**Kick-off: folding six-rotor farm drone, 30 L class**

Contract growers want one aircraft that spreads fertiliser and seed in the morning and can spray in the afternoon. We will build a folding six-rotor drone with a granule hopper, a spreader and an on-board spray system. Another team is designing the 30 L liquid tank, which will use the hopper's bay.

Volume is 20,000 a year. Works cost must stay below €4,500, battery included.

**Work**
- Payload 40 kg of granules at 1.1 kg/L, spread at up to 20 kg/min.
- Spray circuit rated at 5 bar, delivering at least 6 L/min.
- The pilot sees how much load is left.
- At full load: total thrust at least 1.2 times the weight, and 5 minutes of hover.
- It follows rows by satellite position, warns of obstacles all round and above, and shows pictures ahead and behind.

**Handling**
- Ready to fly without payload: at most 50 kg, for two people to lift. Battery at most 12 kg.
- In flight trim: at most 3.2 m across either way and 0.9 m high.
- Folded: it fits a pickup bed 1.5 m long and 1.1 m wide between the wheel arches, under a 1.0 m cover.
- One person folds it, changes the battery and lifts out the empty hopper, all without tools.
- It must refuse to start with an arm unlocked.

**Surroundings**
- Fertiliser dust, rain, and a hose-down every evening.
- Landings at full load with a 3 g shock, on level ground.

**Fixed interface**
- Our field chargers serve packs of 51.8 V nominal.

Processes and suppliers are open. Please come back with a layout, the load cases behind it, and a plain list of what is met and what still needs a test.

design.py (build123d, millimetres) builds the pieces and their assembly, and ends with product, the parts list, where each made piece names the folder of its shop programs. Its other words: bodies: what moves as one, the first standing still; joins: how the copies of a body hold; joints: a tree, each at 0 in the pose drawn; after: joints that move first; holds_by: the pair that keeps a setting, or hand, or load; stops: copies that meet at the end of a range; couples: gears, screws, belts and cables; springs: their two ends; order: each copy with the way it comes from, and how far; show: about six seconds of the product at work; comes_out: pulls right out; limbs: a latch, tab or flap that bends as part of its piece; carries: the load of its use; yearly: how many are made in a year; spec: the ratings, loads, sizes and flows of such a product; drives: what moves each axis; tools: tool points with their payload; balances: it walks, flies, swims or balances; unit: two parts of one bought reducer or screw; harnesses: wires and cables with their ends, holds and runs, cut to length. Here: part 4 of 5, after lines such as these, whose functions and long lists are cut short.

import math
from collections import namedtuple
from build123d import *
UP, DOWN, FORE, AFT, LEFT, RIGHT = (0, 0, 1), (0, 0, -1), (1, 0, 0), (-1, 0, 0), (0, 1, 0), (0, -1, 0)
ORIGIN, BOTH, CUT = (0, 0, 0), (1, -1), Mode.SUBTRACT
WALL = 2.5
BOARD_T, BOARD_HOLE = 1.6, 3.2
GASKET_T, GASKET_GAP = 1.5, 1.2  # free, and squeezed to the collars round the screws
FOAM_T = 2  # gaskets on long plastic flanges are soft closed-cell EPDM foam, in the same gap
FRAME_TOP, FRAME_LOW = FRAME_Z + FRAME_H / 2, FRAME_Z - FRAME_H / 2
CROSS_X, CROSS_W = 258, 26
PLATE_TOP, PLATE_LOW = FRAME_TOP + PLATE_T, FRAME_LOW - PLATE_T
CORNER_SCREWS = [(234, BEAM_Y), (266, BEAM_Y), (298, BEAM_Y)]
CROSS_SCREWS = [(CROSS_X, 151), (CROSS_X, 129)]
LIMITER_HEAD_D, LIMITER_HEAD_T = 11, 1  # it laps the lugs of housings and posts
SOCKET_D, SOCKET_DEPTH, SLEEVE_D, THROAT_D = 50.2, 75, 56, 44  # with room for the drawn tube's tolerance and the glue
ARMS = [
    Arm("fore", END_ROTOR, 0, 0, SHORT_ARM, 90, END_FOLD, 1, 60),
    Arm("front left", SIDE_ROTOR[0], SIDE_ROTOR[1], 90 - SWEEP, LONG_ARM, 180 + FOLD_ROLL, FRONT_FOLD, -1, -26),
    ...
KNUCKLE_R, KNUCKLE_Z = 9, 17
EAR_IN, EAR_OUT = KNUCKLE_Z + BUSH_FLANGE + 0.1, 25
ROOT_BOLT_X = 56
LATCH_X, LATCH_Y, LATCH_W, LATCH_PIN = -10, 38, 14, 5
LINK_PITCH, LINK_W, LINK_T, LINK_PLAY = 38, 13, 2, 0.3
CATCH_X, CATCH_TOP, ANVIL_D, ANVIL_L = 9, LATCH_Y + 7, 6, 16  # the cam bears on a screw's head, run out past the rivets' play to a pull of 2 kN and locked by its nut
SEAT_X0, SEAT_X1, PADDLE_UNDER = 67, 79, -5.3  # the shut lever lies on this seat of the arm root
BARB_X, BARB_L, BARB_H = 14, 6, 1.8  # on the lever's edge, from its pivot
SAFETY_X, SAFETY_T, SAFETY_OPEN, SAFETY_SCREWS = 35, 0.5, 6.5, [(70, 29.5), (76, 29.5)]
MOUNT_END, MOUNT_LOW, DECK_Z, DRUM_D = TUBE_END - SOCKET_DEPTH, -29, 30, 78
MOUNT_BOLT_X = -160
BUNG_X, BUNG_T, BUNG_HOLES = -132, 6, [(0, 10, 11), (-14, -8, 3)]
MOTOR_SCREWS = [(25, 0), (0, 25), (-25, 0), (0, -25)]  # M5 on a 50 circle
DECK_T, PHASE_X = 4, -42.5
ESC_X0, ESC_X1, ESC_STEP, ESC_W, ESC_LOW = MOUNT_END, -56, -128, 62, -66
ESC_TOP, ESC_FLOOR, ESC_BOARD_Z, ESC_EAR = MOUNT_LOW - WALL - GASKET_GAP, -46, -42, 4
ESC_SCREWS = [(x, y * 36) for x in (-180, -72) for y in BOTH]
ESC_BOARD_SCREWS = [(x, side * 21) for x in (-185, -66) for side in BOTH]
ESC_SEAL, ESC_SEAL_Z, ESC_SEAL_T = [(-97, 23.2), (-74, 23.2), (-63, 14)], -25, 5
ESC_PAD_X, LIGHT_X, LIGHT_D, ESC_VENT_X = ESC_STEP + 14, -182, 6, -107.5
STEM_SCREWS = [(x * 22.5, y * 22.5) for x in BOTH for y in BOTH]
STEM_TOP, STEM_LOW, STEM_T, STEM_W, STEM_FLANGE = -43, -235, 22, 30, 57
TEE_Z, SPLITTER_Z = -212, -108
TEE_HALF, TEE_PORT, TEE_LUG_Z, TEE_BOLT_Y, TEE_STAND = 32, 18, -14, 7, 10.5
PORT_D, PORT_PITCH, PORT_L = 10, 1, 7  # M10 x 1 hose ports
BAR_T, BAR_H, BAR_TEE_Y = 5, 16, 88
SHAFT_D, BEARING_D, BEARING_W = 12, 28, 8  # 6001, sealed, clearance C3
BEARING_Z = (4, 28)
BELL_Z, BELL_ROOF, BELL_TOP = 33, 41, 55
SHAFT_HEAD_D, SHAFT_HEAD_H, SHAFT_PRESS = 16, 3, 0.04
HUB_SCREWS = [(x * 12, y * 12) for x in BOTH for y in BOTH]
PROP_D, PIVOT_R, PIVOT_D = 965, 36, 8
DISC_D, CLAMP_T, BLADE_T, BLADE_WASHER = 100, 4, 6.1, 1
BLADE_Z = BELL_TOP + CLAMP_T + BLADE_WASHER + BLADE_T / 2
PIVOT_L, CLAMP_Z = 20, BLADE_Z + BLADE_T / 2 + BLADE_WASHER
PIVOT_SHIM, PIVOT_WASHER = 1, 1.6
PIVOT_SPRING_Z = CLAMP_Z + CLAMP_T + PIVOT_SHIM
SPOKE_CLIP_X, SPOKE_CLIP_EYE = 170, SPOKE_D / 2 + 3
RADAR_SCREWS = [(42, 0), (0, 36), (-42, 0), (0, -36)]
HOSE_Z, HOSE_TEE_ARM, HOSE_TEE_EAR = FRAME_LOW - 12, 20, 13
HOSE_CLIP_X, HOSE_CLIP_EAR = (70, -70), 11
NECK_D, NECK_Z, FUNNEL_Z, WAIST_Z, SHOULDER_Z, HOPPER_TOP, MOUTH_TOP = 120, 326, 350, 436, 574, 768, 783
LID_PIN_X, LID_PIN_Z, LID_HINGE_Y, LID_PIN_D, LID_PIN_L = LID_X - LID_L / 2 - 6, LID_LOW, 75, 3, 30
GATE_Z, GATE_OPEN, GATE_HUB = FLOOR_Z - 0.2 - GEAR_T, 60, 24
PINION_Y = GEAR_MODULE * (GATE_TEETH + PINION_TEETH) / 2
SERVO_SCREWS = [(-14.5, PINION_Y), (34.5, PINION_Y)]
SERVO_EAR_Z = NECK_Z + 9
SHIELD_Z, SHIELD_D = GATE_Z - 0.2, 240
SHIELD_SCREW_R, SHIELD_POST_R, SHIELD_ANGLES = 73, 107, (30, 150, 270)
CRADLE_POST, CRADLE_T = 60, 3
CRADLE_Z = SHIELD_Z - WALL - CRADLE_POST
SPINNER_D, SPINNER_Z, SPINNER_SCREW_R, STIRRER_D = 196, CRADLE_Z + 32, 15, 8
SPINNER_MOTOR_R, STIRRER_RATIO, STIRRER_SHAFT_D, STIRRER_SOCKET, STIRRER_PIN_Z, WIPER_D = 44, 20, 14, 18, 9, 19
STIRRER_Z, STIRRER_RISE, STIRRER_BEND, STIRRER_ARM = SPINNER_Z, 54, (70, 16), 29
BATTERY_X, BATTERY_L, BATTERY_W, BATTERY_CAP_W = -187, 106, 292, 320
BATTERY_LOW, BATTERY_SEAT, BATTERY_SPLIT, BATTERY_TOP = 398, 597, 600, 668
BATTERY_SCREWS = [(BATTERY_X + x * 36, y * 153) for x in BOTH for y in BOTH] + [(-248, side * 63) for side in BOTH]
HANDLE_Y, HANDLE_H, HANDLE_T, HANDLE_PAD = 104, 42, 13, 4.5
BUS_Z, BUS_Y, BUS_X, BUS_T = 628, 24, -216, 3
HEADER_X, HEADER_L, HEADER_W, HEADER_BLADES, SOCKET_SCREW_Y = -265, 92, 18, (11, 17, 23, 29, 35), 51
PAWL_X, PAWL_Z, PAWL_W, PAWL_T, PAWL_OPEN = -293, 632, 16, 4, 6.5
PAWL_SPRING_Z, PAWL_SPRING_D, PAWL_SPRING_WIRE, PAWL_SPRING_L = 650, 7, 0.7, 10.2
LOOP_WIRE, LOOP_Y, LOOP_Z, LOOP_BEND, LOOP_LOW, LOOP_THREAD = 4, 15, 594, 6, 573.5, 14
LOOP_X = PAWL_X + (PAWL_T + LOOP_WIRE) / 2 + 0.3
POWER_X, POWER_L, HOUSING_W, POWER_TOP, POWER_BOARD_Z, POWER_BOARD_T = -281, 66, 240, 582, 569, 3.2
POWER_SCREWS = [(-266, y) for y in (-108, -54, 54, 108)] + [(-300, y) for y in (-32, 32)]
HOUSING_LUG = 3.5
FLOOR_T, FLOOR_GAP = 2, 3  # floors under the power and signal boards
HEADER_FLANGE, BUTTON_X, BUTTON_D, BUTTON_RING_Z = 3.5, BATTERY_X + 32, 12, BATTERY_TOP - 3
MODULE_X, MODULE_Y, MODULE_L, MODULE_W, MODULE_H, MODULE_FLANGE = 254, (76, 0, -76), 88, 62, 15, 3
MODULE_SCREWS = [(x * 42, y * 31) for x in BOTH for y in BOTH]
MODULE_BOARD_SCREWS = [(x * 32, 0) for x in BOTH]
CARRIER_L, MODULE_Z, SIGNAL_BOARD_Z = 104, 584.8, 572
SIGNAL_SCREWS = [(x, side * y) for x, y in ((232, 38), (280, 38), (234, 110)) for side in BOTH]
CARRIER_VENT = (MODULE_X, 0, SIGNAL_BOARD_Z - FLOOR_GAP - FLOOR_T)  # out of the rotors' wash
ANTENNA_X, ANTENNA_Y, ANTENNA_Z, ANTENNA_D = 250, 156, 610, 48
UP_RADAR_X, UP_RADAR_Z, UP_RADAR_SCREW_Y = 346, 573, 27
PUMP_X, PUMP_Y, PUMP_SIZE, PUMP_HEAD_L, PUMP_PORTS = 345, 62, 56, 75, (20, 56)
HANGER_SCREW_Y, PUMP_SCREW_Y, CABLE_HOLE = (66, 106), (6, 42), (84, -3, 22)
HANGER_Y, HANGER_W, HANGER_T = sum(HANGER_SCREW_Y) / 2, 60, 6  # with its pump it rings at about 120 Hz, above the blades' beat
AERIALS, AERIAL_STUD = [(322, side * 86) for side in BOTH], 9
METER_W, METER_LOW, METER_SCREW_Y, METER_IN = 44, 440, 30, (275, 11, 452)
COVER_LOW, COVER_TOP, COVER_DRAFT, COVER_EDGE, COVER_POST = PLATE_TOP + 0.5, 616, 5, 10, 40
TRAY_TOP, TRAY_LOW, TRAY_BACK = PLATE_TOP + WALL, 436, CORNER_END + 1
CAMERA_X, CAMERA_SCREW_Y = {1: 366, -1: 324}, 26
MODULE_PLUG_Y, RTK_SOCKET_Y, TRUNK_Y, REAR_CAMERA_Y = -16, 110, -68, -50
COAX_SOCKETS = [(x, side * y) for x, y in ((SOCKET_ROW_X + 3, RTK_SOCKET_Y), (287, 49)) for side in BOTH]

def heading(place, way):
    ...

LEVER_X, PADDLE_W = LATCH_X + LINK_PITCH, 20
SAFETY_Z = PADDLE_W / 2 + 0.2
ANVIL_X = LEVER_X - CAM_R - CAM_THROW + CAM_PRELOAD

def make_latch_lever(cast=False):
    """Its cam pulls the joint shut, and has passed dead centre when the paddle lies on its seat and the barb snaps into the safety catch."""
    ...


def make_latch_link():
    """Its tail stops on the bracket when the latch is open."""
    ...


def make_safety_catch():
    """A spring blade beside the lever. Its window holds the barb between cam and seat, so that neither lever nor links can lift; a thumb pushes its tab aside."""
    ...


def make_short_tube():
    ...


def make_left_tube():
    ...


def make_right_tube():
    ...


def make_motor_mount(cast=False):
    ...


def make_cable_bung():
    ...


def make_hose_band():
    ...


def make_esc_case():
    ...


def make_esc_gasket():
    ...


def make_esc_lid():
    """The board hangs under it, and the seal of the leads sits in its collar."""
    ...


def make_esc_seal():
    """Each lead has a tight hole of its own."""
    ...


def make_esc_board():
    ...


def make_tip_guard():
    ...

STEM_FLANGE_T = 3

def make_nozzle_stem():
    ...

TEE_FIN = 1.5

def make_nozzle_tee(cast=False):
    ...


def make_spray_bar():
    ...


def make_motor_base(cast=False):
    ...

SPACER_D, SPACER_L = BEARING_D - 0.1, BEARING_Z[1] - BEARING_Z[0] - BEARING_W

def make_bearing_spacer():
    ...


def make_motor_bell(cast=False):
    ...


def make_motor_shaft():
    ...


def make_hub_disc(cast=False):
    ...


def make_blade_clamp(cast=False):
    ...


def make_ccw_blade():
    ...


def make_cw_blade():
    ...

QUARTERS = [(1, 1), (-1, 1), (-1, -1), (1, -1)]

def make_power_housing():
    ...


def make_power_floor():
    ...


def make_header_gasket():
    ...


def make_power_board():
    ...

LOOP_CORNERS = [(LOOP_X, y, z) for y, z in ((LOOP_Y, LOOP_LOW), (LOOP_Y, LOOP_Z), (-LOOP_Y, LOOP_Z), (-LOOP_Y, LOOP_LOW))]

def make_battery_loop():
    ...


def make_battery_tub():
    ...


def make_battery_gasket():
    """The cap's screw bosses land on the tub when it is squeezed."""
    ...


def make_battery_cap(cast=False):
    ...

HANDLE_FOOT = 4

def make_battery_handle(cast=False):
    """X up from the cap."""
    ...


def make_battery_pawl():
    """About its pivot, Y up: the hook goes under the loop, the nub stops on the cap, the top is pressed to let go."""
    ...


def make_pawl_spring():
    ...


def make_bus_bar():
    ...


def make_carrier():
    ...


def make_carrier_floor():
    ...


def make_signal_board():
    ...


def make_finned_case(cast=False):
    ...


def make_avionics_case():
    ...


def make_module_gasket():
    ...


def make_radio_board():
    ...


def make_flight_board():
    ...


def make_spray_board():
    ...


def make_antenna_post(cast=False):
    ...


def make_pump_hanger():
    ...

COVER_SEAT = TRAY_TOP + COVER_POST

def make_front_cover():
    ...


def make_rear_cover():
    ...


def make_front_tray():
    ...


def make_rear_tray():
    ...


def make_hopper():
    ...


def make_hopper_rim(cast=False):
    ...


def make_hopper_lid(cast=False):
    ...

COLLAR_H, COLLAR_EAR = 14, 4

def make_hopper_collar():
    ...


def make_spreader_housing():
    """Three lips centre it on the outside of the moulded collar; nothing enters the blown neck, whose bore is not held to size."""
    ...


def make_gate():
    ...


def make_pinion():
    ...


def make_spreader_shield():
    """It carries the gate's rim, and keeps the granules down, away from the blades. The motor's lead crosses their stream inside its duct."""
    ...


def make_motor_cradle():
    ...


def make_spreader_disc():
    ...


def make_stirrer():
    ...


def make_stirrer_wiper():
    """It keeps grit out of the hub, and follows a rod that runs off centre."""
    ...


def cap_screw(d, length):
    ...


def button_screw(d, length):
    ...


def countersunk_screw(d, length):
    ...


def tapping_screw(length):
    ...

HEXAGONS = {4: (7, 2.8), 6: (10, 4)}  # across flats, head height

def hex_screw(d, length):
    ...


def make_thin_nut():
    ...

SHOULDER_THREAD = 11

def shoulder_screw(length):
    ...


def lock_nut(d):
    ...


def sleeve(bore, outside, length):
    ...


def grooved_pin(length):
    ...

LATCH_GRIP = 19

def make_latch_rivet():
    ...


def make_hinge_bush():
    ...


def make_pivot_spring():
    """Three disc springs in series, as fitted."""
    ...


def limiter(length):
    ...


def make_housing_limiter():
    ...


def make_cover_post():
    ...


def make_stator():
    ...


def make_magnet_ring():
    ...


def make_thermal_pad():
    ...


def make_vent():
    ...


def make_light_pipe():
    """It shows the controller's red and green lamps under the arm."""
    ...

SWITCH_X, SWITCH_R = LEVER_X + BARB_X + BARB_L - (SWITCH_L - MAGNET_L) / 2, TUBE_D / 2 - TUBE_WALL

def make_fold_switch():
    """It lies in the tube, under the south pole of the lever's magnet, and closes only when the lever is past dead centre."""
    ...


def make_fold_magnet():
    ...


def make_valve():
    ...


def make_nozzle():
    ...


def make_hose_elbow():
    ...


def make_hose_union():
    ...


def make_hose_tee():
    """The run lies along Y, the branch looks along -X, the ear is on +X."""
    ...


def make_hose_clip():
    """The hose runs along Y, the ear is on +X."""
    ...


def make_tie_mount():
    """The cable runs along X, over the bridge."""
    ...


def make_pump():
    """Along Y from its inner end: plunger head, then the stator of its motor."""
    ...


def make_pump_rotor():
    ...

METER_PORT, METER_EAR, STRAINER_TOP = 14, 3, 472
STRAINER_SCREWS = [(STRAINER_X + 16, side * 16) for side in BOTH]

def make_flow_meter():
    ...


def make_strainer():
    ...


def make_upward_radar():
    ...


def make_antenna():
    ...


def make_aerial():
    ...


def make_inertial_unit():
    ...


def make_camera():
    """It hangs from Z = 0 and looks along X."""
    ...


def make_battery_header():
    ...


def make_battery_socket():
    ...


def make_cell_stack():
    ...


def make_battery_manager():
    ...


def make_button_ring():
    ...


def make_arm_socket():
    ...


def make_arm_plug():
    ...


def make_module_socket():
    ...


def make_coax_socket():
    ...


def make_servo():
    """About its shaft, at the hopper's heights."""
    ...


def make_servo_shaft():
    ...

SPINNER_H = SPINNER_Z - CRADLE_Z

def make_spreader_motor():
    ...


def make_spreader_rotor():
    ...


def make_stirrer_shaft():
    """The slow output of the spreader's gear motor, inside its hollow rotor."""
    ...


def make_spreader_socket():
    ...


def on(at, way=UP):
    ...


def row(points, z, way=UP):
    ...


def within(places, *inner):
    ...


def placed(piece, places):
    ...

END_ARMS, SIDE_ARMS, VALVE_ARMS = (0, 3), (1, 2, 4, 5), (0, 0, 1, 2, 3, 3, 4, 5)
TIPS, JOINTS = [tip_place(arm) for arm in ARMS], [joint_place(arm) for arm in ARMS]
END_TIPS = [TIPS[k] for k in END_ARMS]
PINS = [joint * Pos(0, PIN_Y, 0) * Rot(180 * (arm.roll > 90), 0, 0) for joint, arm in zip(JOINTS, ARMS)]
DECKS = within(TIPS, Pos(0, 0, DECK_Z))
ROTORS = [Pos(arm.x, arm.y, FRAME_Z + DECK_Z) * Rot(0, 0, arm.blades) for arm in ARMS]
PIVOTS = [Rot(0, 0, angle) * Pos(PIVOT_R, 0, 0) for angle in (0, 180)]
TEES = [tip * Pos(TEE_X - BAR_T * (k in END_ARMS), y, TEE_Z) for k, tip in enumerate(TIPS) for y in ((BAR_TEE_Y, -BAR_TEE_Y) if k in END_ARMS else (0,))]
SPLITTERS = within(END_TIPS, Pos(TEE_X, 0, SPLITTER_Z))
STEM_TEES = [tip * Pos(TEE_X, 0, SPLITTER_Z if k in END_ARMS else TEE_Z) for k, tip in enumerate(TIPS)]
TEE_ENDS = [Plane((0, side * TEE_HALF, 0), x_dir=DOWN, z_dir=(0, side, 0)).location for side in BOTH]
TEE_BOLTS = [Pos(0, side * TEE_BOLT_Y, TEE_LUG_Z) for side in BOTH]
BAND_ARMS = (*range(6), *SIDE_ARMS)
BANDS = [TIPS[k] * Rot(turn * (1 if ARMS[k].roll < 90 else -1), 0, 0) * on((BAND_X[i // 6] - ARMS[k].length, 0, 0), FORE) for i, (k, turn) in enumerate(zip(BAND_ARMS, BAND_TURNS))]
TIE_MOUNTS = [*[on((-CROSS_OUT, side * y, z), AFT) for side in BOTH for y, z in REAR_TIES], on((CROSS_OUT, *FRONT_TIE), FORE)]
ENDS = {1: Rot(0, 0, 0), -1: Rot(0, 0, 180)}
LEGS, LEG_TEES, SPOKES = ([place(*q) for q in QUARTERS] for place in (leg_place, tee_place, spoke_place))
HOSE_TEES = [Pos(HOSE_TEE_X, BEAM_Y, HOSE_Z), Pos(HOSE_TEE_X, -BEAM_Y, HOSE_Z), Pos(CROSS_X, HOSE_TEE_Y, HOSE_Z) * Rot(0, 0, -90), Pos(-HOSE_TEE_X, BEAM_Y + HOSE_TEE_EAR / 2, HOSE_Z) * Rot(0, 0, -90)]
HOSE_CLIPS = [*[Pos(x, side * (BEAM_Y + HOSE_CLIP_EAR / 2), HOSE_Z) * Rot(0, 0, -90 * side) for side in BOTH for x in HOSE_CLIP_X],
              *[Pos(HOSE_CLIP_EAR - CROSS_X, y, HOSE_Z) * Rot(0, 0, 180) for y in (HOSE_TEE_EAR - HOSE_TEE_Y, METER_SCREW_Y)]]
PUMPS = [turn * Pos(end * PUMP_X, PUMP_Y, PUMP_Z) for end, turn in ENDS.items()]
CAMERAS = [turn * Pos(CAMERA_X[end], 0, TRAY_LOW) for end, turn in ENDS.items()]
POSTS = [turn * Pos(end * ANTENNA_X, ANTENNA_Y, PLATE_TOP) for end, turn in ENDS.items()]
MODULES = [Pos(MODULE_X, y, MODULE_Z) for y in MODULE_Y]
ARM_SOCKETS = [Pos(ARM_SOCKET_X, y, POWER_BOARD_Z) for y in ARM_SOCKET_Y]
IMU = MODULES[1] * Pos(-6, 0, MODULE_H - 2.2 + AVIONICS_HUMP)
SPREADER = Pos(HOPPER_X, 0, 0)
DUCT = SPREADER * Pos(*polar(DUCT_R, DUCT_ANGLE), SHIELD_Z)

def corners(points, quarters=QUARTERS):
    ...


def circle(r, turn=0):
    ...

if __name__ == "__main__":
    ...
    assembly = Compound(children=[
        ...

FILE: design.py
        *placed(hex_screw(ANVIL_D, ANVIL_L), within(JOINTS, on((ANVIL_X - HEXAGONS[ANVIL_D][1], LATCH_Y, 0), FORE) * Rot(0, 0, 30))),  # Latch screw
        *placed(make_thin_nut(), within(JOINTS, on((CATCH_X, LATCH_Y, 0), FORE) * Rot(0, 0, 30))),  # Latch nut
        *placed(make_safety_catch(), within(JOINTS, Pos(0, 0, SAFETY_Z))),  # Safety catch
        *placed(cap_screw(3, 6), within(JOINTS, *row(SAFETY_SCREWS, SAFETY_Z + SAFETY_T))),  # Safety catch screw
        *placed(make_hinge_bush(), within(PINS, on((0, 0, KNUCKLE_Z)), on((0, 0, -KNUCKLE_Z), DOWN))),  # Hinge bush
        *placed(shoulder_screw(2 * EAR_OUT), within(PINS, Pos(0, 0, EAR_OUT))),  # Hinge pin
        *placed(lock_nut(6), within(PINS, on((0, 0, -EAR_OUT), DOWN))),  # Hinge nut
        *placed(make_latch_link(), within(JOINTS, *[on((LATCH_X, LATCH_Y, side * (LATCH_W / 2 + LINK_PLAY)), (0, 0, side)) for side in BOTH])),  # Latch link
        *placed(make_latch_lever(), within(JOINTS, Pos(LEVER_X, LATCH_Y, 0))),  # Latch lever
        *placed(make_latch_rivet(), within(JOINTS, *[Pos(LATCH_X + x, LATCH_Y, LATCH_GRIP / 2) for x in (0, LINK_PITCH)])),  # Latch rivet
        *placed(make_fold_switch(), within(JOINTS, Pos(SWITCH_X, 0, 0))),  # Fold switch
        *placed(make_fold_magnet(), within(JOINTS, Pos(LEVER_X + BARB_X + BARB_L, LATCH_Y + PADDLE_UNDER, 0))),  # Fold magnet
        *placed(make_short_tube(), END_TIPS),  # Short tube
        *placed(make_left_tube(), TIPS[1:3]),  # Left tube
        *placed(make_right_tube(), TIPS[4:]),  # Right tube
        *placed(cap_screw(5, 65), within(JOINTS, Pos(ROOT_BOLT_X, 0, SLEEVE_D / 2 + 1))),  # Root bolt
        *placed(lock_nut(5), within(JOINTS, on((ROOT_BOLT_X, 0, -SLEEVE_D / 2 - 1), DOWN))),  # Root nut
        *placed(make_cable_bung(), within(TIPS, on((BUNG_X, 0, 0), FORE))),  # Cable bung
        *placed(make_hose_band(), BANDS),  # Hose band
        *placed(make_motor_mount(), TIPS),  # Motor mount
        *placed(cap_screw(5, 65), within(TIPS, on((MOUNT_BOLT_X, SLEEVE_D / 2 + 0.06, 0), LEFT))),  # Mount bolt
        *placed(lock_nut(5), within(TIPS, on((MOUNT_BOLT_X, -SLEEVE_D / 2 - 0.06, 0), RIGHT))),  # Mount nut
        *placed(make_esc_lid(), TIPS),  # ESC lid
        *placed(make_esc_gasket(), within(TIPS, Pos(0, 0, ESC_TOP))),  # ESC gasket
        *placed(make_esc_case(), TIPS),  # ESC case
        *placed(make_esc_board(), within(TIPS, Pos(0, 0, ESC_BOARD_Z))),  # ESC board
        *placed(make_thermal_pad(), TIPS),  # Thermal pad
        *placed(make_esc_seal(), within(TIPS, Pos(0, 0, ESC_SEAL_Z))),  # ESC seal
        *placed(make_vent(), within(TIPS, Pos(ESC_VENT_X, 0, MOUNT_LOW))),  # ESC vent
        *placed(make_light_pipe(), within(TIPS, Pos(LIGHT_X, 0, ESC_LOW))),  # Light pipe
        *placed(tapping_screw(9.5), within(TIPS, *row(ESC_BOARD_SCREWS, ESC_BOARD_Z, DOWN))),  # ESC board screw
        *placed(cap_screw(4, 14), within(TIPS, *row(ESC_SCREWS, ESC_TOP - ESC_EAR, DOWN))),  # ESC screw
        *placed(make_tip_guard(), TIPS),  # Tip guard
        *placed(make_nozzle_stem(), TIPS),  # Nozzle stem
        *placed(cap_screw(4, 25), within(TIPS, *row(STEM_SCREWS, STEM_TOP - STEM_FLANGE_T, DOWN))),  # Stem screw
        *placed(make_nozzle_tee(), TEES + SPLITTERS),  # Nozzle tee
        *placed(make_valve(), within(TEES, Pos(0, 0, TEE_PORT))),  # Valve
        *placed(make_nozzle(), within(TEES, *TEE_ENDS)),  # Nozzle
        *placed(make_hose_elbow(), within(SPLITTERS, Pos(0, 0, TEE_PORT))),  # Hose elbow
        *placed(make_hose_union(), within(SPLITTERS, *TEE_ENDS)),  # Hose union
        *placed(cap_screw(4, 40), within(within(STEM_TEES, *TEE_BOLTS), on((-TEE_FIN, 0, 0), AFT))),  # Tee bolt
        *placed(lock_nut(4), within(within(STEM_TEES, *TEE_BOLTS), on((TEE_STAND + STEM_T, 0, 0), FORE))),  # Tee nut
        *placed(make_spray_bar(), within(END_TIPS, Pos(-(STEM_T + BAR_T) / 2, 0, TEE_Z + TEE_LUG_Z))),  # Spray bar
        *placed(cap_screw(4, 30), within(within(END_TIPS, *TEE_BOLTS), on((STEM_T / 2, 0, TEE_Z), FORE))),  # Bar bolt
        *placed(cap_screw(4, 20), within(within(TEES[:2] + TEES[4:6], *TEE_BOLTS), on((-TEE_FIN, 0, 0), AFT))),  # Bar screw

        *placed(make_motor_base(), DECKS),  # Motor base
        *placed(cap_screw(5, 12), within(DECKS, *row(MOTOR_SCREWS, -DECK_T, DOWN))),  # Motor screw
        *placed(make_stator(), DECKS),  # Stator
        *placed(sleeve(17.7, BEARING_D, BEARING_W), within(DECKS, *[Pos(0, 0, z) for z in BEARING_Z])),  # Bearing outer
        *placed(sleeve(SHAFT_D, 17.1, BEARING_W), within(DECKS, *[Pos(0, 0, z) for z in BEARING_Z])),  # Bearing inner
        *placed(make_bearing_spacer(), within(DECKS, Pos(0, 0, BEARING_Z[0] + BEARING_W))),  # Bearing spacer
        *placed(sleeve(SHAFT_D, SHAFT_HEAD_D, SPACER_L), within(DECKS, Pos(0, 0, BEARING_Z[0] + BEARING_W))),  # Inner spacer
        *placed(make_magnet_ring(), ROTORS),  # Magnet ring
        *placed(make_motor_bell(), ROTORS),  # Motor bell
        *placed(make_motor_shaft(), ROTORS),  # Motor shaft
        *placed(sleeve(5.3, 15, 1.2), within(ROTORS, on((0, 0, BEARING_Z[0]), DOWN))),  # Shaft washer
        *placed(button_screw(5, 10), within(ROTORS, on((0, 0, BEARING_Z[0] - 1.2), DOWN))),  # Shaft screw
        *placed(make_hub_disc(), within(ROTORS, Pos(0, 0, BELL_TOP))),  # Hub disc
        *placed(button_screw(4, 12), within(ROTORS, *row(HUB_SCREWS, BELL_TOP + CLAMP_T))),  # Hub screw
        *placed(make_ccw_blade(), within(within(ROTORS[::2], *PIVOTS), Pos(0, 0, BLADE_Z))),  # CCW blade
        *placed(make_cw_blade(), within(within(ROTORS[1::2], *PIVOTS), Pos(0, 0, BLADE_Z))),  # CW blade
        *placed(sleeve(PIVOT_D + 0.2, 28, BLADE_WASHER), within(within(ROTORS, *PIVOTS), *[on((0, 0, BLADE_Z + side * BLADE_T / 2), (0, 0, side)) for side in BOTH])),  # Blade washer
        *placed(make_blade_clamp(), within(ROTORS, Pos(0, 0, CLAMP_Z))),  # Blade clamp
        *placed(sleeve(PIVOT_D + 0.2, 20, PIVOT_SHIM), within(within(ROTORS, *PIVOTS), Pos(0, 0, CLAMP_Z + CLAMP_T))),  # Pivot shim
        *placed(make_pivot_spring(), within(within(ROTORS, *PIVOTS), Pos(0, 0, PIVOT_SPRING_Z))),  # Pivot spring
        *placed(shoulder_screw(PIVOT_L), within(within(ROTORS, *PIVOTS), Pos(0, 0, BELL_TOP + PIVOT_L))),  # Blade pivot
        *placed(sleeve(6.4, 12, PIVOT_WASHER), within(within(ROTORS, *PIVOTS), on((0, 0, BELL_TOP), DOWN))),  # Pivot washer
        *placed(lock_nut(6), within(within(ROTORS, *PIVOTS), on((0, 0, BELL_TOP - PIVOT_WASHER), DOWN))),  # Pivot nut

        Location() * make_power_housing(),  # Power housing-1
        Pos(0, 0, POWER_BOARD_Z) * make_power_board(),  # Power board-1
        Location() * make_power_floor(),  # Power floor-1
        Pos(HEADER_X, 0, POWER_TOP - WALL - GASKET_GAP) * make_header_gasket(),  # Header gasket-1
        *placed(tapping_screw(16), row(POWER_SCREWS, POWER_BOARD_Z - FLOOR_GAP - FLOOR_T, DOWN)),  # Power board screw
        Pos(HEADER_X, 0, POWER_BOARD_Z + POWER_BOARD_T) * make_battery_header(),  # Battery header-1
        *placed(make_arm_socket(), ARM_SOCKETS),  # Arm socket
        *placed(make_arm_plug(), ARM_SOCKETS),  # Arm plug
        Location() * make_battery_loop(),  # Battery loop-1
        *placed(lock_nut(LOOP_WIRE), [on((LOOP_X, side * LOOP_Y, z), way) for z, way in ((POWER_TOP - WALL, DOWN), (POWER_TOP, UP)) for side in BOTH]),  # Loop nut
        *placed(cap_screw(4, 12), row(corners(CROSS_SCREWS[1:]) + corners(CORNER_SCREWS[:2], QUARTERS[::3]), PLATE_TOP + HOUSING_LUG + LIMITER_HEAD_T)),  # Housing screw
        *placed(make_housing_limiter(), row(corners(CROSS_SCREWS[1:]) + corners(CORNER_SCREWS[:2], QUARTERS[::3]), PLATE_TOP)),  # Housing limiter
        Location() * make_carrier(),  # Carrier-1
        Pos(0, 0, SIGNAL_BOARD_Z) * make_signal_board(),  # Signal board-1
        Location() * make_carrier_floor(),  # Carrier floor-1
        on(CARRIER_VENT, DOWN) * make_vent(),  # Carrier vent-1
        *placed(tapping_screw(13), row(SIGNAL_SCREWS, SIGNAL_BOARD_Z - FLOOR_GAP - FLOOR_T, DOWN)),  # Signal board screw
        *placed(make_module_socket(), row([(MODULE_X, y + MODULE_PLUG_Y) for y in MODULE_Y], SIGNAL_BOARD_Z + BOARD_T)),  # Module socket
        *placed(make_coax_socket(), row(COAX_SOCKETS, SIGNAL_BOARD_Z, DOWN)),  # Coax socket
        *placed(make_finned_case(), MODULES[::2]),  # Finned case
        MODULES[1] * make_avionics_case(),  # Avionics case-1
        IMU * make_inertial_unit(),  # Inertial unit-1
        *placed(make_module_gasket(), within(MODULES, Pos(0, 0, -(GASKET_GAP + FOAM_T) / 2))),  # Module gasket
        MODULES[0] * Pos(0, 0, -BOARD_T) * make_radio_board(),  # Radio board-1
        MODULES[1] * Pos(0, 0, -BOARD_T) * make_flight_board(),  # Flight board-1
        MODULES[2] * Pos(0, 0, -BOARD_T) * make_spray_board(),  # Spray board-1
        *placed(cap_screw(3, 6), within(MODULES[::2], *row(MODULE_BOARD_SCREWS, -BOARD_T, DOWN))),  # Module board screw
        *placed(tapping_screw(9.5), within(MODULES[1:2], *row(MODULE_BOARD_SCREWS, -BOARD_T, DOWN))),  # Flight board screw
        *placed(tapping_screw(9.5), within(MODULES, *row(MODULE_SCREWS, MODULE_FLANGE))),  # Module screw
        *placed(make_antenna_post(), POSTS),  # Antenna post
        *placed(make_antenna(), within(POSTS, Pos(0, 0, ANTENNA_Z - PLATE_TOP))),  # Antenna
        Pos(UP_RADAR_X, 0, UP_RADAR_Z) * make_upward_radar(),  # Upward radar-1
        *placed(tapping_screw(9.5), row([(UP_RADAR_X, side * UP_RADAR_SCREW_Y) for side in BOTH], UP_RADAR_Z + WALL)),  # Upward radar screw
        ENDS[1] * make_front_tray(),  # Front tray-1
        ENDS[-1] * make_rear_tray(),  # Rear tray-1
        *placed(limiter(WALL), row(corners(CORNER_SCREWS[2:]), PLATE_TOP)),  # Tray limiter
        *placed(make_aerial(), row(AERIALS, TRAY_LOW)),  # Aerial
        *placed(make_thin_nut(), row(AERIALS, TRAY_LOW + WALL)),  # Aerial nut
        *placed(make_camera(), CAMERAS),  # Camera
        *placed(button_screw(4, 10), within(CAMERAS, *row([(0, side * CAMERA_SCREW_Y) for side in BOTH], WALL))),  # Camera screw
        *placed(make_cover_post(), row(corners(CORNER_SCREWS[2:]), TRAY_TOP)),  # Cover post
        Location() * make_front_cover(),  # Front cover-1
        Location() * make_rear_cover(),  # Rear cover-1
        *placed(button_screw(4, 10), row(corners(CORNER_SCREWS[2:]), COVER_SEAT + WALL)),  # Cover screw

        *placed(make_pump_hanger(), row([(0, side * HANGER_Y) for side in BOTH], FRAME_TOP + HANGER_T / 2)),  # Pump hanger
        *placed(countersunk_screw(4, 12), row([(CROSS_X, side * y) for side in BOTH for y in HANGER_SCREW_Y], FRAME_TOP + HANGER_T)),  # Hanger screw
        *placed(make_pump(), PUMPS),  # Pump
        *placed(make_pump_rotor(), PUMPS),  # Pump rotor
        *placed(cap_screw(4, 14), within(PUMPS, *row([(0, y) for y in PUMP_SCREW_Y], PUMP_SIZE / 2 + HANGER_T))),  # Pump screw
        Location() * make_flow_meter(),  # Flow meter-1
        *placed(cap_screw(4, 8), row([(CROSS_X, side * METER_SCREW_Y) for side in BOTH], FRAME_LOW - METER_EAR, DOWN)),  # Meter screw
        Location() * make_strainer(),  # Strainer-1
        *placed(cap_screw(4, 10), row(STRAINER_SCREWS, STRAINER_TOP - METER_EAR, DOWN)),  # Strainer screw
        *placed(make_hose_tee(), HOSE_TEES),  # Hose tee
        *placed(cap_screw(4, 16), within(HOSE_TEES, on((HOSE_TEE_EAR, 0, 0), DOWN))),  # Hose tee screw
        *placed(make_hose_clip(), HOSE_CLIPS),  # Hose clip
        *placed(cap_screw(4, 8), within(HOSE_CLIPS, on((HOSE_CLIP_EAR, 0, FRAME_LOW - HOSE_Z - 3), DOWN))),  # Hose clip screw
        *placed(make_tie_mount(), TIE_MOUNTS),  # Tie mount

        Location() * make_hopper(),  # Hopper-1
        Location() * make_hopper_rim(),  # Hopper rim-1
        Location() * make_hopper_lid(),  # Hopper lid-1
        *placed(grooved_pin(LID_PIN_L), [on((LID_PIN_X, side * LID_HINGE_Y - LID_PIN_L / 2, LID_PIN_Z), LEFT) for side in BOTH]),  # Lid pin
        SPREADER * make_spreader_housing(),  # Spreader housing-1
        SPREADER * make_hopper_collar(),  # Hopper collar-1
        SPREADER * Pos(0, 0, GATE_Z) * make_gate(),  # Gate-1
        SPREADER * Pos(0, PINION_Y, GATE_Z) * make_pinion(),  # Pinion-1
        SPREADER * on((0, PINION_Y, GATE_Z), DOWN) * button_screw(3, 8),  # Pinion screw-1
        SPREADER * Pos(0, PINION_Y, 0) * make_servo(),  # Servo-1
        SPREADER * Pos(0, PINION_Y, 0) * make_servo_shaft(),  # Servo shaft-1
        *placed(tapping_screw(9.5), within([SPREADER], *row(SERVO_SCREWS, SERVO_EAR_Z + WALL))),  # Servo screw
        SPREADER * make_spreader_shield(),  # Spreader shield-1
        *placed(hex_screw(4, 20), within([SPREADER], *row(circle(SHIELD_SCREW_R), SHIELD_Z - WALL, DOWN))),  # Shield bolt
        *placed(lock_nut(4), within([SPREADER], *row(circle(SHIELD_SCREW_R), NECK_Z + COLLAR_EAR))),  # Shield nut
        *placed(sleeve(4, 8, CRADLE_POST), within([SPREADER], *row(circle(SHIELD_POST_R, -30), CRADLE_Z))),  # Cradle post
        *placed(button_screw(4, 10), within([SPREADER], *row(circle(SHIELD_POST_R, -30), SHIELD_Z))),  # Post screw
        SPREADER * Pos(0, 0, CRADLE_Z - CRADLE_T) * make_motor_cradle(),  # Motor cradle-1
        *placed(button_screw(4, 10), within([SPREADER], *row(circle(SHIELD_POST_R, -30) + circle(SPINNER_SCREW_R), CRADLE_Z - CRADLE_T, DOWN))),  # Cradle screw
        SPREADER * Pos(0, 0, CRADLE_Z) * make_spreader_motor(),  # Spreader motor-1
        SPREADER * Pos(0, 0, CRADLE_Z) * make_spreader_rotor(),  # Spreader rotor-1
        SPREADER * Pos(0, 0, SPINNER_Z) * make_spreader_disc(),  # Spreader disc-1
        *placed(button_screw(4, 10), within([SPREADER], *row(circle(SPINNER_SCREW_R), SPINNER_Z + CRADLE_T))),  # Disc screw
        SPREADER * Pos(0, 0, STIRRER_Z) * make_stirrer(),  # Stirrer-1
        SPREADER * Pos(0, 0, CRADLE_Z) * make_stirrer_shaft(),  # Stirrer shaft-1
        SPREADER * on((0, -STIRRER_SHAFT_D / 2, STIRRER_Z + STIRRER_PIN_Z), LEFT) * grooved_pin(STIRRER_SHAFT_D),  # Stirrer pin-1
        SPREADER * Pos(0, 0, NECK_Z - BUNG_T) * make_stirrer_wiper(),  # Stirrer wiper-1
        DUCT * make_spreader_socket(),  # Spreader socket-1

        Location() * make_battery_tub(),  # Battery tub-1
        Pos(BATTERY_X, 0, BATTERY_LOW + WALL) * make_cell_stack(),  # Cell stack-1
        Location() * make_battery_manager(),  # Battery manager-1
        Pos(HEADER_X, 0, BATTERY_SPLIT) * make_battery_socket(),  # Battery socket-1
        *placed(button_screw(3, 8), row([(HEADER_X, side * SOCKET_SCREW_Y) for side in BOTH], BATTERY_SEAT, DOWN)),  # Battery socket screw
        *placed(make_bus_bar(), [Pos(0, side * BUS_Y, BUS_Z) for side in BOTH]),  # Bus bar
        *placed(cap_screw(5, 10), row([(x, side * BUS_Y) for x in (BUS_X, HEADER_X) for side in BOTH], BUS_Z + BUS_T)),  # Bus screw
        Location() * make_battery_cap(),  # Battery cap-1
        Pos(0, 0, BATTERY_SPLIT) * make_battery_gasket(),  # Battery gasket-1
        Pos(BUTTON_X, 0, BUTTON_RING_Z) * make_button_ring(),  # Button ring-1
        *placed(tapping_screw(16), row(BATTERY_SCREWS, BATTERY_SEAT, DOWN)),  # Battery screw
        Plane((BATTERY_X, 0, BATTERY_TOP), x_dir=UP, z_dir=AFT).location * make_battery_handle(),  # Battery handle-1
        *placed(button_screw(5, 16), row([(BATTERY_X, side * HANDLE_Y) for side in BOTH], BATTERY_TOP + HANDLE_FOOT)),  # Handle screw
        *placed(lock_nut(5), row([(BATTERY_X, side * HANDLE_Y) for side in BOTH], BATTERY_TOP - HANDLE_PAD, DOWN)),  # Handle nut
        on((PAWL_X, 0, PAWL_Z), RIGHT) * make_battery_pawl(),  # Battery pawl-1
        on((PAWL_X, -12, PAWL_Z), LEFT) * grooved_pin(24),  # Pawl pin-1
        on((PAWL_X + PAWL_T / 2, 0, PAWL_SPRING_Z), FORE) * make_pawl_spring(),  # Pawl spring-1
    ])


# ---------------------------------------------------------------- parts list


def made(material, finish, names, **more):
    return {name: {"folder": name.lower().replace(" ", "_"), "material": material, "finish": finish, **more} for name in names.split(", ")}


def standard(size, names):
    return {name: {"bought": size, "material": "stainless steel 304", "finish": "stainless steel"} for name in names.split(", ")}


def unit(name, material, finish, grams, threads=(), **more):
    return {"bought": name, "material": material, "finish": finish, "grams": grams, **({"threads": list(threads)} if threads else {}), **more}


def thread(d, at, way, length, male=False, pitch=None):
    return {"male": male, "d": d, "pitch": pitch or {3: 0.5, 4: 0.7, 5: 0.8, 6: 1}[d], "from": at, "to": tuple(Vector(at) + Vector(way) * length)}


BLACK, GREY, WHITE, DARK = "#1d1f22 plastic", "#b9bcc0 plastic", "#f6f6f4 plastic", "#5d666e plastic"
ALLOY, STAINLESS, NYLON = "aluminium 6061-T6", "stainless steel 304", "PA6-GF30"
PORT_THREAD = [thread(PORT_D, ORIGIN, DOWN, PORT_L, True, PORT_PITCH)]
MOTOR = "frameless outrunner motor 100 x 18, 77 rpm/V, 52 V 3600 W"
PUMP = "plunger pump 3.6 L/min 5 bar with internal bypass at 5.5 bar, brushless motor and driver 52 V 80 W"
SERVO = "waterproof servo 12 V 1 N m, 180 deg, 40 x 20"
SPINNER = "sealed brushless motor 80 x 10 with driver 52 V 150 W 1300 rpm, and coaxial planetary gearbox 20:1 with 2 N m slip clutch"
ARM_CONNECTOR = "sealed connector 2+2 pole 70 A 80 V"
VENT = "self-adhesive nylon-backed membrane vent 14, IP67, 1.6 L/min at 7 kPa"

# Screws in tapped metal have a locking patch, which their standard's name leaves out
PIECES = {
    **made("aluminium 6063-T6", "black anodised aluminium", "Front crossmember, Rear crossmember, Left beam, Right beam, Leg tee, Left skid, Right skid, Spray bar"),
    **made("aluminium A380", "#2b2d30 paint", "Left corner bracket, Right corner bracket, ESC case, Front left socket, Rear left socket, Rear right socket, Front right socket, Motor base"),
    **made("alloy steel 42CrMo4", "blackened steel", "Latch lever"),
    **made("aluminium A380", "#b4b8be paint", "Centre bracket, Arm root, Motor mount"),
    **made("aluminium A380", "#dfe2e6 paint", "Motor bell"),
    **made("aluminium A380", "#555a63 paint", "Finned case"),
    **made("aluminium 7075-T6", "black anodised aluminium", "Corner plate"),
    **made(ALLOY, "black anodised aluminium", "Pump hanger, Motor cradle, Type plate"),
    **made(ALLOY, "aluminium", "Hub disc, Blade clamp, Bearing spacer"),
    **made(ALLOY, "aluminium", "Short tube, Left tube, Right tube"),
    **made(ALLOY, "black anodised aluminium", "Front leg, Rear leg, Front left spoke, Rear left spoke, Rear right spoke, Front right spoke"),
    **made(STAINLESS, "stainless steel", "Latch link, Pawl spring, Stirrer"),
    **made("stainless spring steel 301", "stainless steel", "Safety catch"),
    **made(STAINLESS, "stainless steel", "Battery loop", threads=[thread(LOOP_WIRE, at, UP, LOOP_THREAD, True) for at in LOOP_CORNERS[::3]]),
    **made("stainless steel 303", "stainless steel", "Motor shaft"),
    **made("copper", "tin", "Bus bar"),
    **made(NYLON, BLACK, "Hopper guide, Battery guide, Upper rest, Lower rest, Brace shell, Nozzle stem, Nozzle tee, Antenna post, Spreader housing, Spreader shield, Spreader disc, Battery pawl"),
    **made(NYLON, "#7f8c98 plastic", "CCW blade, CW blade"),
    **made(NYLON, "#46525c plastic", "Battery handle"),
    **made("PA6-GF30 V0", "#3b3f45 plastic", "ESC lid, Power housing, Power floor, Carrier, Carrier floor, Avionics case"),
    **made("PC-ABS", "#eef0f3 plastic", "Front cover, Rear cover"),
    **made("PC-ABS", GREY, "Front tray, Rear tray"),
    **made("PC-ABS V0", "#7d858b plastic", "Battery tub, Battery cap"),
    **made("HDPE", WHITE, "Hopper"),
    **made("HDPE", GREY, "Hopper rim, Hopper collar"),
    **made("HDPE", "#e4e4e4 plastic", "Hopper lid"),
    **made("acetal (POM)", WHITE, "Gate, Pinion"),
    **made("rubber EPDM", "black rubber", "Bumper, ESC gasket, ESC seal, Stirrer wiper, Cable bung, Beam bung, Hose band, Rest jaw"),
    **made("foam", "black rubber", "Module gasket, Header gasket, Battery gasket"),
    **made("foam", "#33322f plastic", "Tip guard"),
    **made("FR4", "green", "ESC board, Power board, Signal board, Radio board, Flight board, Spray board"),
    **standard("ISO4762 M3x6", "Safety catch screw, Module board screw"),
    **standard("ISO4762 M4x8", "Upper plate screw, Lower plate screw, Meter screw, Hose clip screw"),
    **standard("ISO4762 M4x10", "Strainer screw"),
    **standard("ISO4762 M4x12", "Socket screw, Radar screw, Housing screw, Weighing screw"),
    **standard("ISO4762 M4x14", "ESC screw, Pump screw"),

    **standard("ISO4762 M4x16", "Hose tee screw"),
    **standard("ISO4762 M4x20", "Bar screw"),
    **standard("ISO4762 M4x25", "Stem screw"),
    **standard("ISO4762 M4x30", "Spoke bolt, Bar bolt"),
    **standard("ISO4762 M4x35", "Brace bolt"),
    **standard("ISO4762 M4x40", "Leg bolt, Tee bolt"),
    **standard("ISO4762 M4x50", "Guide bolt"),
    **standard("ISO4762 M5x10", "Bus screw"),
    **standard("ISO4762 M5x12", "Motor screw"),
    **standard("ISO7380 M3x6", "Type plate screw"),
    **standard("ISO7380 M3x8", "Pinion screw, Battery socket screw"),
    **standard("ISO7380 M4x10", "Camera screw, Cover screw, Post screw, Cradle screw, Disc screw"),
    **standard("ISO7380 M4x12", "Hub screw"),
    **standard("ISO7380 M5x10", "Shaft screw"),
    **standard("ISO7380 M5x16", "Handle screw"),
    **standard("ISO7380 M5x35", "Bracket bolt"),
    **standard("ISO4762 M5x65", "Root bolt, Mount bolt"),
    **standard("ISO10511 M4", "Guide nut, Leg nut, Spoke nut, Brace nut, Tee nut, Shield nut, Loop nut"),
    **standard("ISO7040 M5", "Root nut, Mount nut, Handle nut"),
    **standard("ISO7040 M6", "Hinge nut, Pivot nut"),
    **standard("TAPPING 2.9x13", "Signal board screw"),
    **standard("TAPPING 2.9x9.5", "ESC board screw, Flight board screw, Module screw, Upward radar screw, Servo screw"),
    **standard("TAPPING 2.9x16", "Battery screw, Power board screw"),
    **standard(f"RIVET {LATCH_PIN}x{LATCH_GRIP}", "Latch rivet"),
    **standard("ISO4035 M6", "Latch nut, Aerial nut"),
    **standard("ISO4017 M4x20", "Shield bolt"),
    **standard("ISO10642 M4x12", "Hanger screw"),
    **standard("ISO7089 M6", "Pivot washer"),
    "Latch screw": {"bought": f"ISO4017 M{ANVIL_D}x{ANVIL_L}", "finish": "zinc steel"},  # class 10.9
    "Bearing outer": {"bought": "BEARING 6001", "grade": "2RS C3"},
    "Bearing inner": {"bought": "BEARING 6001", "grade": "2RS C3"},
    "Hinge pin": unit("shoulder screw ISO 7379 8 x 50, M6", STAINLESS, "stainless steel", 27, [thread(6, (0, 0, -2 * EAR_OUT), DOWN, SHOULDER_THREAD, True)]),
    "Blade pivot": unit("shoulder screw ISO 7379 8 x 20, M6", STAINLESS, "stainless steel", 15.5, [thread(6, (0, 0, -PIVOT_L), DOWN, SHOULDER_THREAD, True)]),
    "Pivot spring": unit("stack of 3 disc springs EN 16983 18 x 8.2 x 0.8", "stainless spring steel 301", "stainless steel", 3.8),
    "Pivot shim": unit("shim washer 8 x 20 x 1", STAINLESS, "stainless steel", 2),
    "Frame pin": unit("spring pin ISO 8752 5 x 8", "stainless spring steel 301", "stainless steel", 0.8),
    "Housing limiter": unit("knurled compression limiter 7 x 4.3 x 3.5 with head 11 x 1", STAINLESS, "stainless steel", 1.3),
    "Tray limiter": unit("knurled compression limiter 7 x 4.3 x 2.5", STAINLESS, "stainless steel", 0.5),
    "Lid pin": unit("grooved pin ISO 8740 3 x 30", STAINLESS, "stainless steel", 1.7),
    "Pawl pin": unit("grooved pin ISO 8740 3 x 24", STAINLESS, "stainless steel", 1.3),
    "Hinge bush": unit("flanged plain bush 8 x 10 x 12", "sintered bronze", "bronze", 3),
    "Guide sleeve": unit("spacer sleeve 8 x 4.3 x 32", ALLOY, "aluminium", 3),
    "Bracket sleeve": unit("spacer sleeve 8 x 5.3 x 24", ALLOY, "aluminium", 1.8),
    "Inner spacer": unit("bearing spacer 16 x 12 K6 x 16", ALLOY, "aluminium", 3.7),
    "Grommet": unit("open snap grommet for hole 22, wall 2", "rubber EPDM", "black rubber", 1.2),
    "Shaft washer": unit("large washer ISO 7093 M5", STAINLESS, "stainless steel", 1.5),
    "Blade washer": unit("PTFE thrust washer 8 x 28 x 1", "PTFE", WHITE, 1.2),
    "Cover post": unit("hexagon spacer M4 x 40 male-female", ALLOY, "aluminium", 6, [thread(4, ORIGIN, DOWN, 10, True), thread(4, (0, 0, COVER_POST), DOWN, 10)]),
    "Cradle post": unit("round spacer M4 x 60 female", ALLOY, "aluminium", 6, [thread(4, ORIGIN, UP, CRADLE_POST)]),
    "Thermal pad": unit("self-adhesive insulating thermal pad 2 mm, 3 W/mK", "silicone", "#8fb4d9 plastic", 6),
    "ESC vent": unit(VENT, "PA6", WHITE, 0.1),
    "Carrier vent": unit(VENT, "PA6", WHITE, 0.1),
    "Light pipe": unit("panel light pipe 6 x 21 with domed lens", "PC", "clear", 1),
    "Stator": unit(MOTOR, "copper", "copper", 410),
    "Magnet ring": unit(MOTOR, "steel C45", "blackened steel", 165),
    "Fold switch": unit("unipolar Hall switch 3.3 V, on at 50 mT, off at 40 mT, potted, with leads", NYLON, BLACK, 2),
    "Fold magnet": unit("neodymium block magnet N42 10 x 10 x 4", "sintered steel", "chrome", 3),  # nickel-plated NdFeB
    "Valve": unit("solenoid valve 2/2 normally closed 12 V 4 W, locking swivel stud M10 x 1 with sealing ring, to hose 8", NYLON, BLACK, 62, PORT_THREAD),
    "Nozzle": unit("flat-fan nozzle 110-01 with elbow body and cap, locking swivel stud M10 x 1 with sealing ring", "acetal (POM)", "#e8772a plastic", 11, PORT_THREAD),
    "Hose elbow": unit("hose elbow, locking swivel stud M10 x 1 with sealing ring, to hose 8", "acetal (POM)", BLACK, 7, PORT_THREAD),
    "Hose union": unit("hose union M10 x 1 with sealing ring, to hose 8", "acetal (POM)", BLACK, 4, PORT_THREAD),
    "Hose tee": unit("hose tee 8 with mounting ear", "acetal (POM)", BLACK, 12),
    "Hose clip": unit("hose clip 8, screw mount", "PA6", BLACK, 2),
    "Spoke clip": unit("cable clip for tube 18, with its screw", "PA6", BLACK, 2.5),
    "Tie mount": unit("self-adhesive cable tie mount 16 x 11", "PA6", BLACK, 0.4),
    "Pump": unit(PUMP, NYLON, BLACK, 410, [thread(4, (0, y, PUMP_SIZE / 2), DOWN, 10) for y in PUMP_SCREW_Y]),
    "Pump rotor": unit(PUMP, ALLOY, "aluminium", 70),
    "Flow meter": unit("two-channel electromagnetic flow meter 15 V 1 W", NYLON, GREY, 170, [thread(4, (*at, STRAINER_TOP), UP, 10) for at in STRAINER_SCREWS]),
    "Strainer": unit("suction strainer 100 mesh with capped tank coupling", "PP", BLACK, 45),
    "Weighing bar": unit("double-ended load cell 50 kg, safe overload 75 kg, with saddles", ALLOY, "aluminium", 100),
    "Radar": unit("all-round radar 24 GHz 15 V 12 W", "PC", DARK, 380, [thread(4, (x, y, -WALL), DOWN, 10) for x, y in RADAR_SCREWS]),
    "Upward radar": unit("radar 24 GHz 15 V 4 W", "PC", DARK, 45),
    "Antenna": unit("helical RTK antenna with M12 x 1 stud and lead", "ASA", "#d9dbdc plastic", 40, [thread(12, ORIGIN, DOWN, 8, True, 1)]),
    "Aerial": unit("2.4 GHz dipole antenna with M6 stud and lead", "ASA", BLACK, 12, [thread(6, ORIGIN, UP, AERIAL_STUD, True)]),
    "Inertial unit": unit("vibration-isolated IMU module, SPI, 3.3 V 0.1 W, with lead", ALLOY, "aluminium", 18),
    "Camera": unit("720p camera with four LED lamps 15 V 8 W", ALLOY, BLACK, 85, [thread(4, (0, side * CAMERA_SCREW_Y, 0), DOWN, 10) for side in BOTH]),
    "Servo": unit(SERVO, NYLON, BLACK, 62),
    "Servo shaft": unit(SERVO, STAINLESS, "stainless steel", 3, [thread(3, (0, 0, GATE_Z + 1), UP, 9)]),
    "Spreader motor": unit(SPINNER, ALLOY, BLACK, 260, [thread(4, (*at, 0), UP, 9) for at in circle(SPINNER_SCREW_R)]),
    "Spreader rotor": unit(SPINNER, ALLOY, "aluminium", 110, [thread(4, (*at, SPINNER_H), DOWN, 9) for at in circle(SPINNER_SCREW_R)]),
    "Stirrer shaft": unit(SPINNER, STAINLESS, "stainless steel", 45),
    "Stirrer pin": unit("grooved pin ISO 8740 3 x 14", STAINLESS, "stainless steel", 0.8),
    "Spreader socket": unit("sealed angled receptacle 8 pole 7.5 A, Deutsch pattern, with solder cups", NYLON, DARK, 14),
    "Cell stack": unit("stack of 14 lithium-polymer pouch cells 29 Ah, 51.8 V", "aluminium 1050-H14", "aluminium", 8680),
    "Battery manager": unit("potted battery management module 14S 400 A with sealed switch, fuse, protection and thermistors", "PC V0", "#1e5a36 plastic", 380, [thread(5, (BUS_X, side * BUS_Y, BUS_Z), DOWN, 10) for side in BOTH]),
    "Battery header": unit("blade connector 10+4 pole 400 A, board header with sealing flange", "brass C260", "brass", 82),
    "Battery socket": unit("blade connector 10+4 pole 400 A, sealed receptacle with contacts floating 1.5 and M5 terminals", "PBT-GF30 V0", BLACK, 110,
                           [t for side in BOTH for t in (thread(3, (0, side * SOCKET_SCREW_Y, 0), UP, 8), thread(5, (0, side * BUS_Y, BUS_Z - BATTERY_SPLIT), DOWN, 10))]),
    "Module socket": unit("socket strip 2 x 10, pitch 2", "PBT-GF30 V0", BLACK, 1),
    "Button ring": unit("O-ring 10 x 1.5", "rubber EPDM", "black rubber", 0.1),
    "Coax socket": unit("SMA board socket, 50 ohm", "brass C360", "brass", 1.6),
    "Arm socket": unit(ARM_CONNECTOR + ", board socket", "PA6-GF30 V0", BLACK, 9),
    "Arm plug": unit(ARM_CONNECTOR + ", cable plug", "PA6-GF30 V0", "#2463b8 plastic", 12),
}


def all_of(name, last, first=1):
    return [f"{name}-{k}" for k in range(first, last + 1)]


def of(name, k, each=1, owners=range(6)):
    """The copies of a piece that belong to arm k."""
    return [f"{name}-{i * each + j + 1}" for i, owner in enumerate(owners) if owner == k for j in range(each)]


def tube_of(k):
    return (of("Short tube", k, 1, END_ARMS) + of("Left tube", k, 1, (1, 2)) + of("Right tube", k, 1, (4, 5)))[0]


def blades_of(k):
    return of("CCW blade", k, 2, (0, 2, 4)) + of("CW blade", k, 2, (1, 3, 5))


# ---------------------------------------------------------------- order of assembly


def put(copies, way=None, travel=30, **more):
    return {"put": [copies] if isinstance(copies, str) else copies, **({"from": way, "travel": travel} if way else {}), **more}


def group(name, *steps):
    return {"group": name, "steps": list(steps)}


def copies_in(steps):
    return [name for step in steps for name in (copies_in(step["steps"]) if "group" in step else step["put"]) if name[0] != "@"]


def motor_steps(k):
    name, n = ARMS[k].name, k + 1
    lower, upper = zip(of("Bearing outer", k, 2), of("Bearing inner", k, 2))
    return [group(f"{name} bell", put(f"Motor bell-{n}"), put(f"Magnet ring-{n}", DOWN), put(f"Motor shaft-{n}", UP, 60)),
            group(f"{name} motor", put(f"Motor base-{n}"), put(list(upper), DOWN, 45), put([f"Bearing spacer-{n}", f"Inner spacer-{n}"], DOWN, 40), put(list(lower), DOWN), put(f"Stator-{n}", UP),
                  put(f"@{name} bell", UP, 45), put(f"Shaft washer-{n}", DOWN), put(f"Shaft screw-{n}", DOWN))]


def arm_steps(k):
    name, n = ARMS[k].name, k + 1
    out, back, left, right = (heading(TIPS[k], way) for way in (FORE, AFT, LEFT, RIGHT))
    above, below, latch = (heading(JOINTS[k], way) for way in (UP, DOWN, LEFT))
    head, tail = heading(PINS[k], UP), heading(PINS[k], DOWN)
    valves = [i + 1 for i, owner in enumerate(VALVE_ARMS) if owner == k]
    aside = [group(f"sprayer {v}", put(f"Nozzle tee-{v}"), put(f"Valve-{v}", UP), put(f"Nozzle-{2 * v - 1}", left), put(f"Nozzle-{2 * v}", right)) for v in valves]
    sprayers = [put(f"@sprayer {v}", back) for v in valves]
    if k in END_ARMS:
        e = END_ARMS.index(k) + 1
        aside.append(group(f"{name} splitter", put(f"Nozzle tee-{len(VALVE_ARMS) + e}"), put(f"Hose elbow-{e}", UP), put(f"Hose union-{2 * e - 1}", left), put(f"Hose union-{2 * e}", right)))
        sprayers = [put(f"Spray bar-{e}", back), put(of("Bar bolt", k, 2, END_ARMS), out, 40), *sprayers, put(of("Bar screw", k, 4, END_ARMS), back), put(f"@{name} splitter", left, 70)]
    aside += [group(f"{name} anvil", put(f"Latch screw-{n}"), put(f"Latch nut-{n}", back)), group(f"{name} paddle", put(f"Latch lever-{n}"), put(f"Fold magnet-{n}", heading(JOINTS[k], RIGHT))),
              group(f"{name} controller lid", put(f"ESC lid-{n}"), put(f"ESC seal-{n}", UP), put(f"ESC vent-{n}", UP)),
              group(f"{name} controller case", put(f"ESC case-{n}"), put(f"Thermal pad-{n}", UP), put(f"Light pipe-{n}", DOWN), put(f"ESC gasket-{n}", UP))]
    # The leads come down through the seal, and are soldered, trimmed and varnished on the board's open underside before the case closes
    controller = [put(f"@{name} controller lid", DOWN), put(f"ESC board-{n}", DOWN), put(of("ESC board screw", k, 4), DOWN), put(f"@{name} controller case", DOWN, 40), put(of("ESC screw", k, 4), DOWN, 50)]
    arm = group(f"{name} arm", put(tube_of(k)), put(of("Hose band", k, 1, BAND_ARMS), back, 380), put(f"Cable bung-{n}", out), put(f"Fold switch-{n}", back, 70),
                put(f"Arm root-{n}", back, 90), put(f"Root bolt-{n}", above, 70), put(f"Root nut-{n}", below), put(f"@{name} anvil", out, 90),
                put(f"Hinge bush-{2 * n - 1}", head), put(f"Hinge bush-{2 * n}", tail),
                put(f"Motor mount-{n}", out, 90), put(f"Mount bolt-{n}", left, 70), put(f"Mount nut-{n}", right),
                put(f"@{name} motor", UP), put(of("Motor screw", k, 4), DOWN, 80), *controller,
                put(f"Tip guard-{n}", DOWN, 90), put(f"Nozzle stem-{n}", DOWN), put(of("Stem screw", k, 4), DOWN, 40), *sprayers,
                put(of("Tee bolt", k, 2), back, 50), put(of("Tee nut", k, 2), out))
    return [*motor_steps(k), *aside, arm, put(f"@{name} arm", out), put(f"Hinge pin-{n}", head, 80), put(f"Hinge nut-{n}", tail, 15),
            put(f"Latch link-{2 * n - 1}", latch), put(f"Latch link-{2 * n}", latch), put(f"Latch rivet-{2 * n - 1}", above),
            put(f"@{name} paddle", latch), put(f"Latch rivet-{2 * n}", above), put(f"Safety catch-{n}", above), put(of("Safety catch screw", k, 2), above)]


def propeller_steps(k):
    washers = of("Blade washer", k, 4)
    return [group(f"{ARMS[k].name} propeller", put(of("Hub disc", k)), put(washers[1::2], UP), put(blades_of(k), UP), put(washers[::2], UP), put(of("Blade clamp", k), UP),
                  put(of("Pivot shim", k, 2), UP), put(of("Pivot spring", k, 2), UP), put(of("Blade pivot", k, 2), UP, 40), put(of("Pivot washer", k, 2), DOWN), put(of("Pivot nut", k, 2), DOWN)),
            put(f"@{ARMS[k].name} propeller", UP), put(of("Hub screw", k, 4), UP)]


CORNER_NAMES = ("Front left", "Rear left", "Rear right", "Front right")
LEG_COPIES = ("Front leg-1", "Rear leg-1", "Rear leg-2", "Front leg-2")


def gear_steps(side, name):
    steps = [put(f"{name} skid-1"), put(of("Bumper", side, 2), along=f"{name} skid-1")]
    for q in (2 * side, 2 * side + 1):
        up, left, right = (heading(LEGS[q], way) for way in (DOWN, LEFT, RIGHT))
        steps += [put(LEG_COPIES[q], up, 90), put(f"Leg tee-{q + 1}", up, 350), put(f"{CORNER_NAMES[q]} socket-1", up, 50),
                  put([f"Leg bolt-{q + 1}", f"Leg bolt-{q + 5}"], left, 45), put([f"Leg nut-{q + 1}", f"Leg nut-{q + 5}"], right, 15)]
    return [group(f"{name} gear", *steps), put(f"@{name} gear", DOWN), put(of("Socket screw", side, 6), DOWN, 15)]


def spoke_steps(q):
    sx, sy = QUARTERS[q]
    way_in = [heading(LEGS[q], (0, 0, -45)), (-25 * sx, 0, 0), (0, 400 * sy, 0)]
    spoke, aside = f"{CORNER_NAMES[q]} spoke-1", []
    if q == 3:
        spoke, aside = "@clipped spoke", [group("clipped spoke", put(spoke), put("Spoke clip-1", heading(SPOKES[q], AFT), SPOKE_CLIP_X))]
    return [*aside, put(spoke, path=way_in), put(f"Spoke bolt-{q + 1}", heading(LEGS[q], LEFT), 35), put(f"Spoke nut-{q + 1}", heading(LEGS[q], RIGHT))]


def pan_steps(i, name, limiters):
    return [put(f"{name} tray-1"), put([f"Tray limiter-{n}" for n in limiters], UP), put(of("Camera", i), DOWN), put(of("Camera screw", i, 2), UP, 140)]


def beam_steps(i, side):
    inward, outward = (0, -side, 0), (0, side, 0)
    bolts = [4 * fitting + 2 * i + j for fitting in range(3) for j in (1, 2)]
    nuts = [f"Guide nut-{b}" for b in bolts]
    return [put([f"Guide sleeve-{b}" for b in bolts], inward, 40), put([f"Hopper guide-{i + 1}", f"Hopper guide-{i + 3}", f"Battery guide-{i + 1}"], inward),
            put([f"Upper rest-{i + 1}", f"Lower rest-{i + 1}"], outward), put(f"Rest jaw-{i + 1}", (side, 0, 0)), put(f"Rest jaw-{i + 3}", (-side, 0, 0)),
            put(nuts[:2], path=[(18 * side, 0, 0), (0, 150 * side, 0)]), put(nuts[2:4], outward), put(nuts[4:], path=[(-18 * side, 0, 0), (0, 150 * side, 0)]),
            put([f"Guide bolt-{b}" for b in bolts], inward, 70)]


BATTERY_STEPS = [
    group("battery top", put("Battery cap-1"), put("Battery handle-1", UP), put(all_of("Handle screw", 2), UP), put(all_of("Handle nut", 2), DOWN, 80)),
    group("battery", put("Battery tub-1"), put("Cell stack-1", UP, 220), put("Battery manager-1", UP), put("Battery socket-1", UP), put(all_of("Battery socket screw", 2), DOWN),
          put(all_of("Bus bar", 2), UP), put(all_of("Bus screw", 4), UP), put("Button ring-1", UP), put("Battery gasket-1", UP, 80), put("@battery top", UP, 90), put(all_of("Battery screw", 6), DOWN)),
    put("@battery", UP, 230), put("Pawl spring-1", AFT), put("Battery pawl-1", path=[(-5, 0, 0), (0, 0, 35), (-15, 0, 0), (0, 0, 100)]), put("Pawl pin-1", LEFT)]

ORDER = [
    *[group(f"{name} side", put(f"{name} beam-1"), put(of("Beam bung", i), FORE), put(of("Beam bung", i + 2), AFT)) for i, name in enumerate(("Left", "Right"))],
    put("Front crossmember-1"), put(["Left corner bracket-1", "Right corner bracket-2"], UP, 90), put("@Left side", AFT), put("@Right side", AFT),
    put(["Left corner bracket-2", "Right corner bracket-1"], AFT), put("Rear crossmember-1", UP, 80),
    put(all_of("Corner plate", 4), UP), put(all_of("Frame pin", 8), UP), put(all_of("Upper plate screw", 16), UP),
    put(all_of("Corner plate", 8, 5), DOWN), put(all_of("Frame pin", 16, 9), DOWN), put(all_of("Lower plate screw", 12), DOWN),
    put("Centre bracket-1", FORE), put(all_of("Bracket sleeve", 4), AFT), put(all_of("Bracket bolt", 4), AFT, 40),
    put(all_of("Grommet", 2), FORE), put(all_of("Grommet", 4, 3), AFT), put("Grommet-5", LEFT),
    put("Centre bracket-2", AFT), put(all_of("Bracket sleeve", 8, 5), FORE), put(all_of("Bracket bolt", 8, 5), FORE, 40),
    *beam_steps(0, 1), *beam_steps(1, -1), put(all_of("Weighing bar", 2), UP), put(all_of("Weighing screw", 4), UP), put("Type plate-1", RIGHT), put(all_of("Type plate screw", 2), RIGHT),
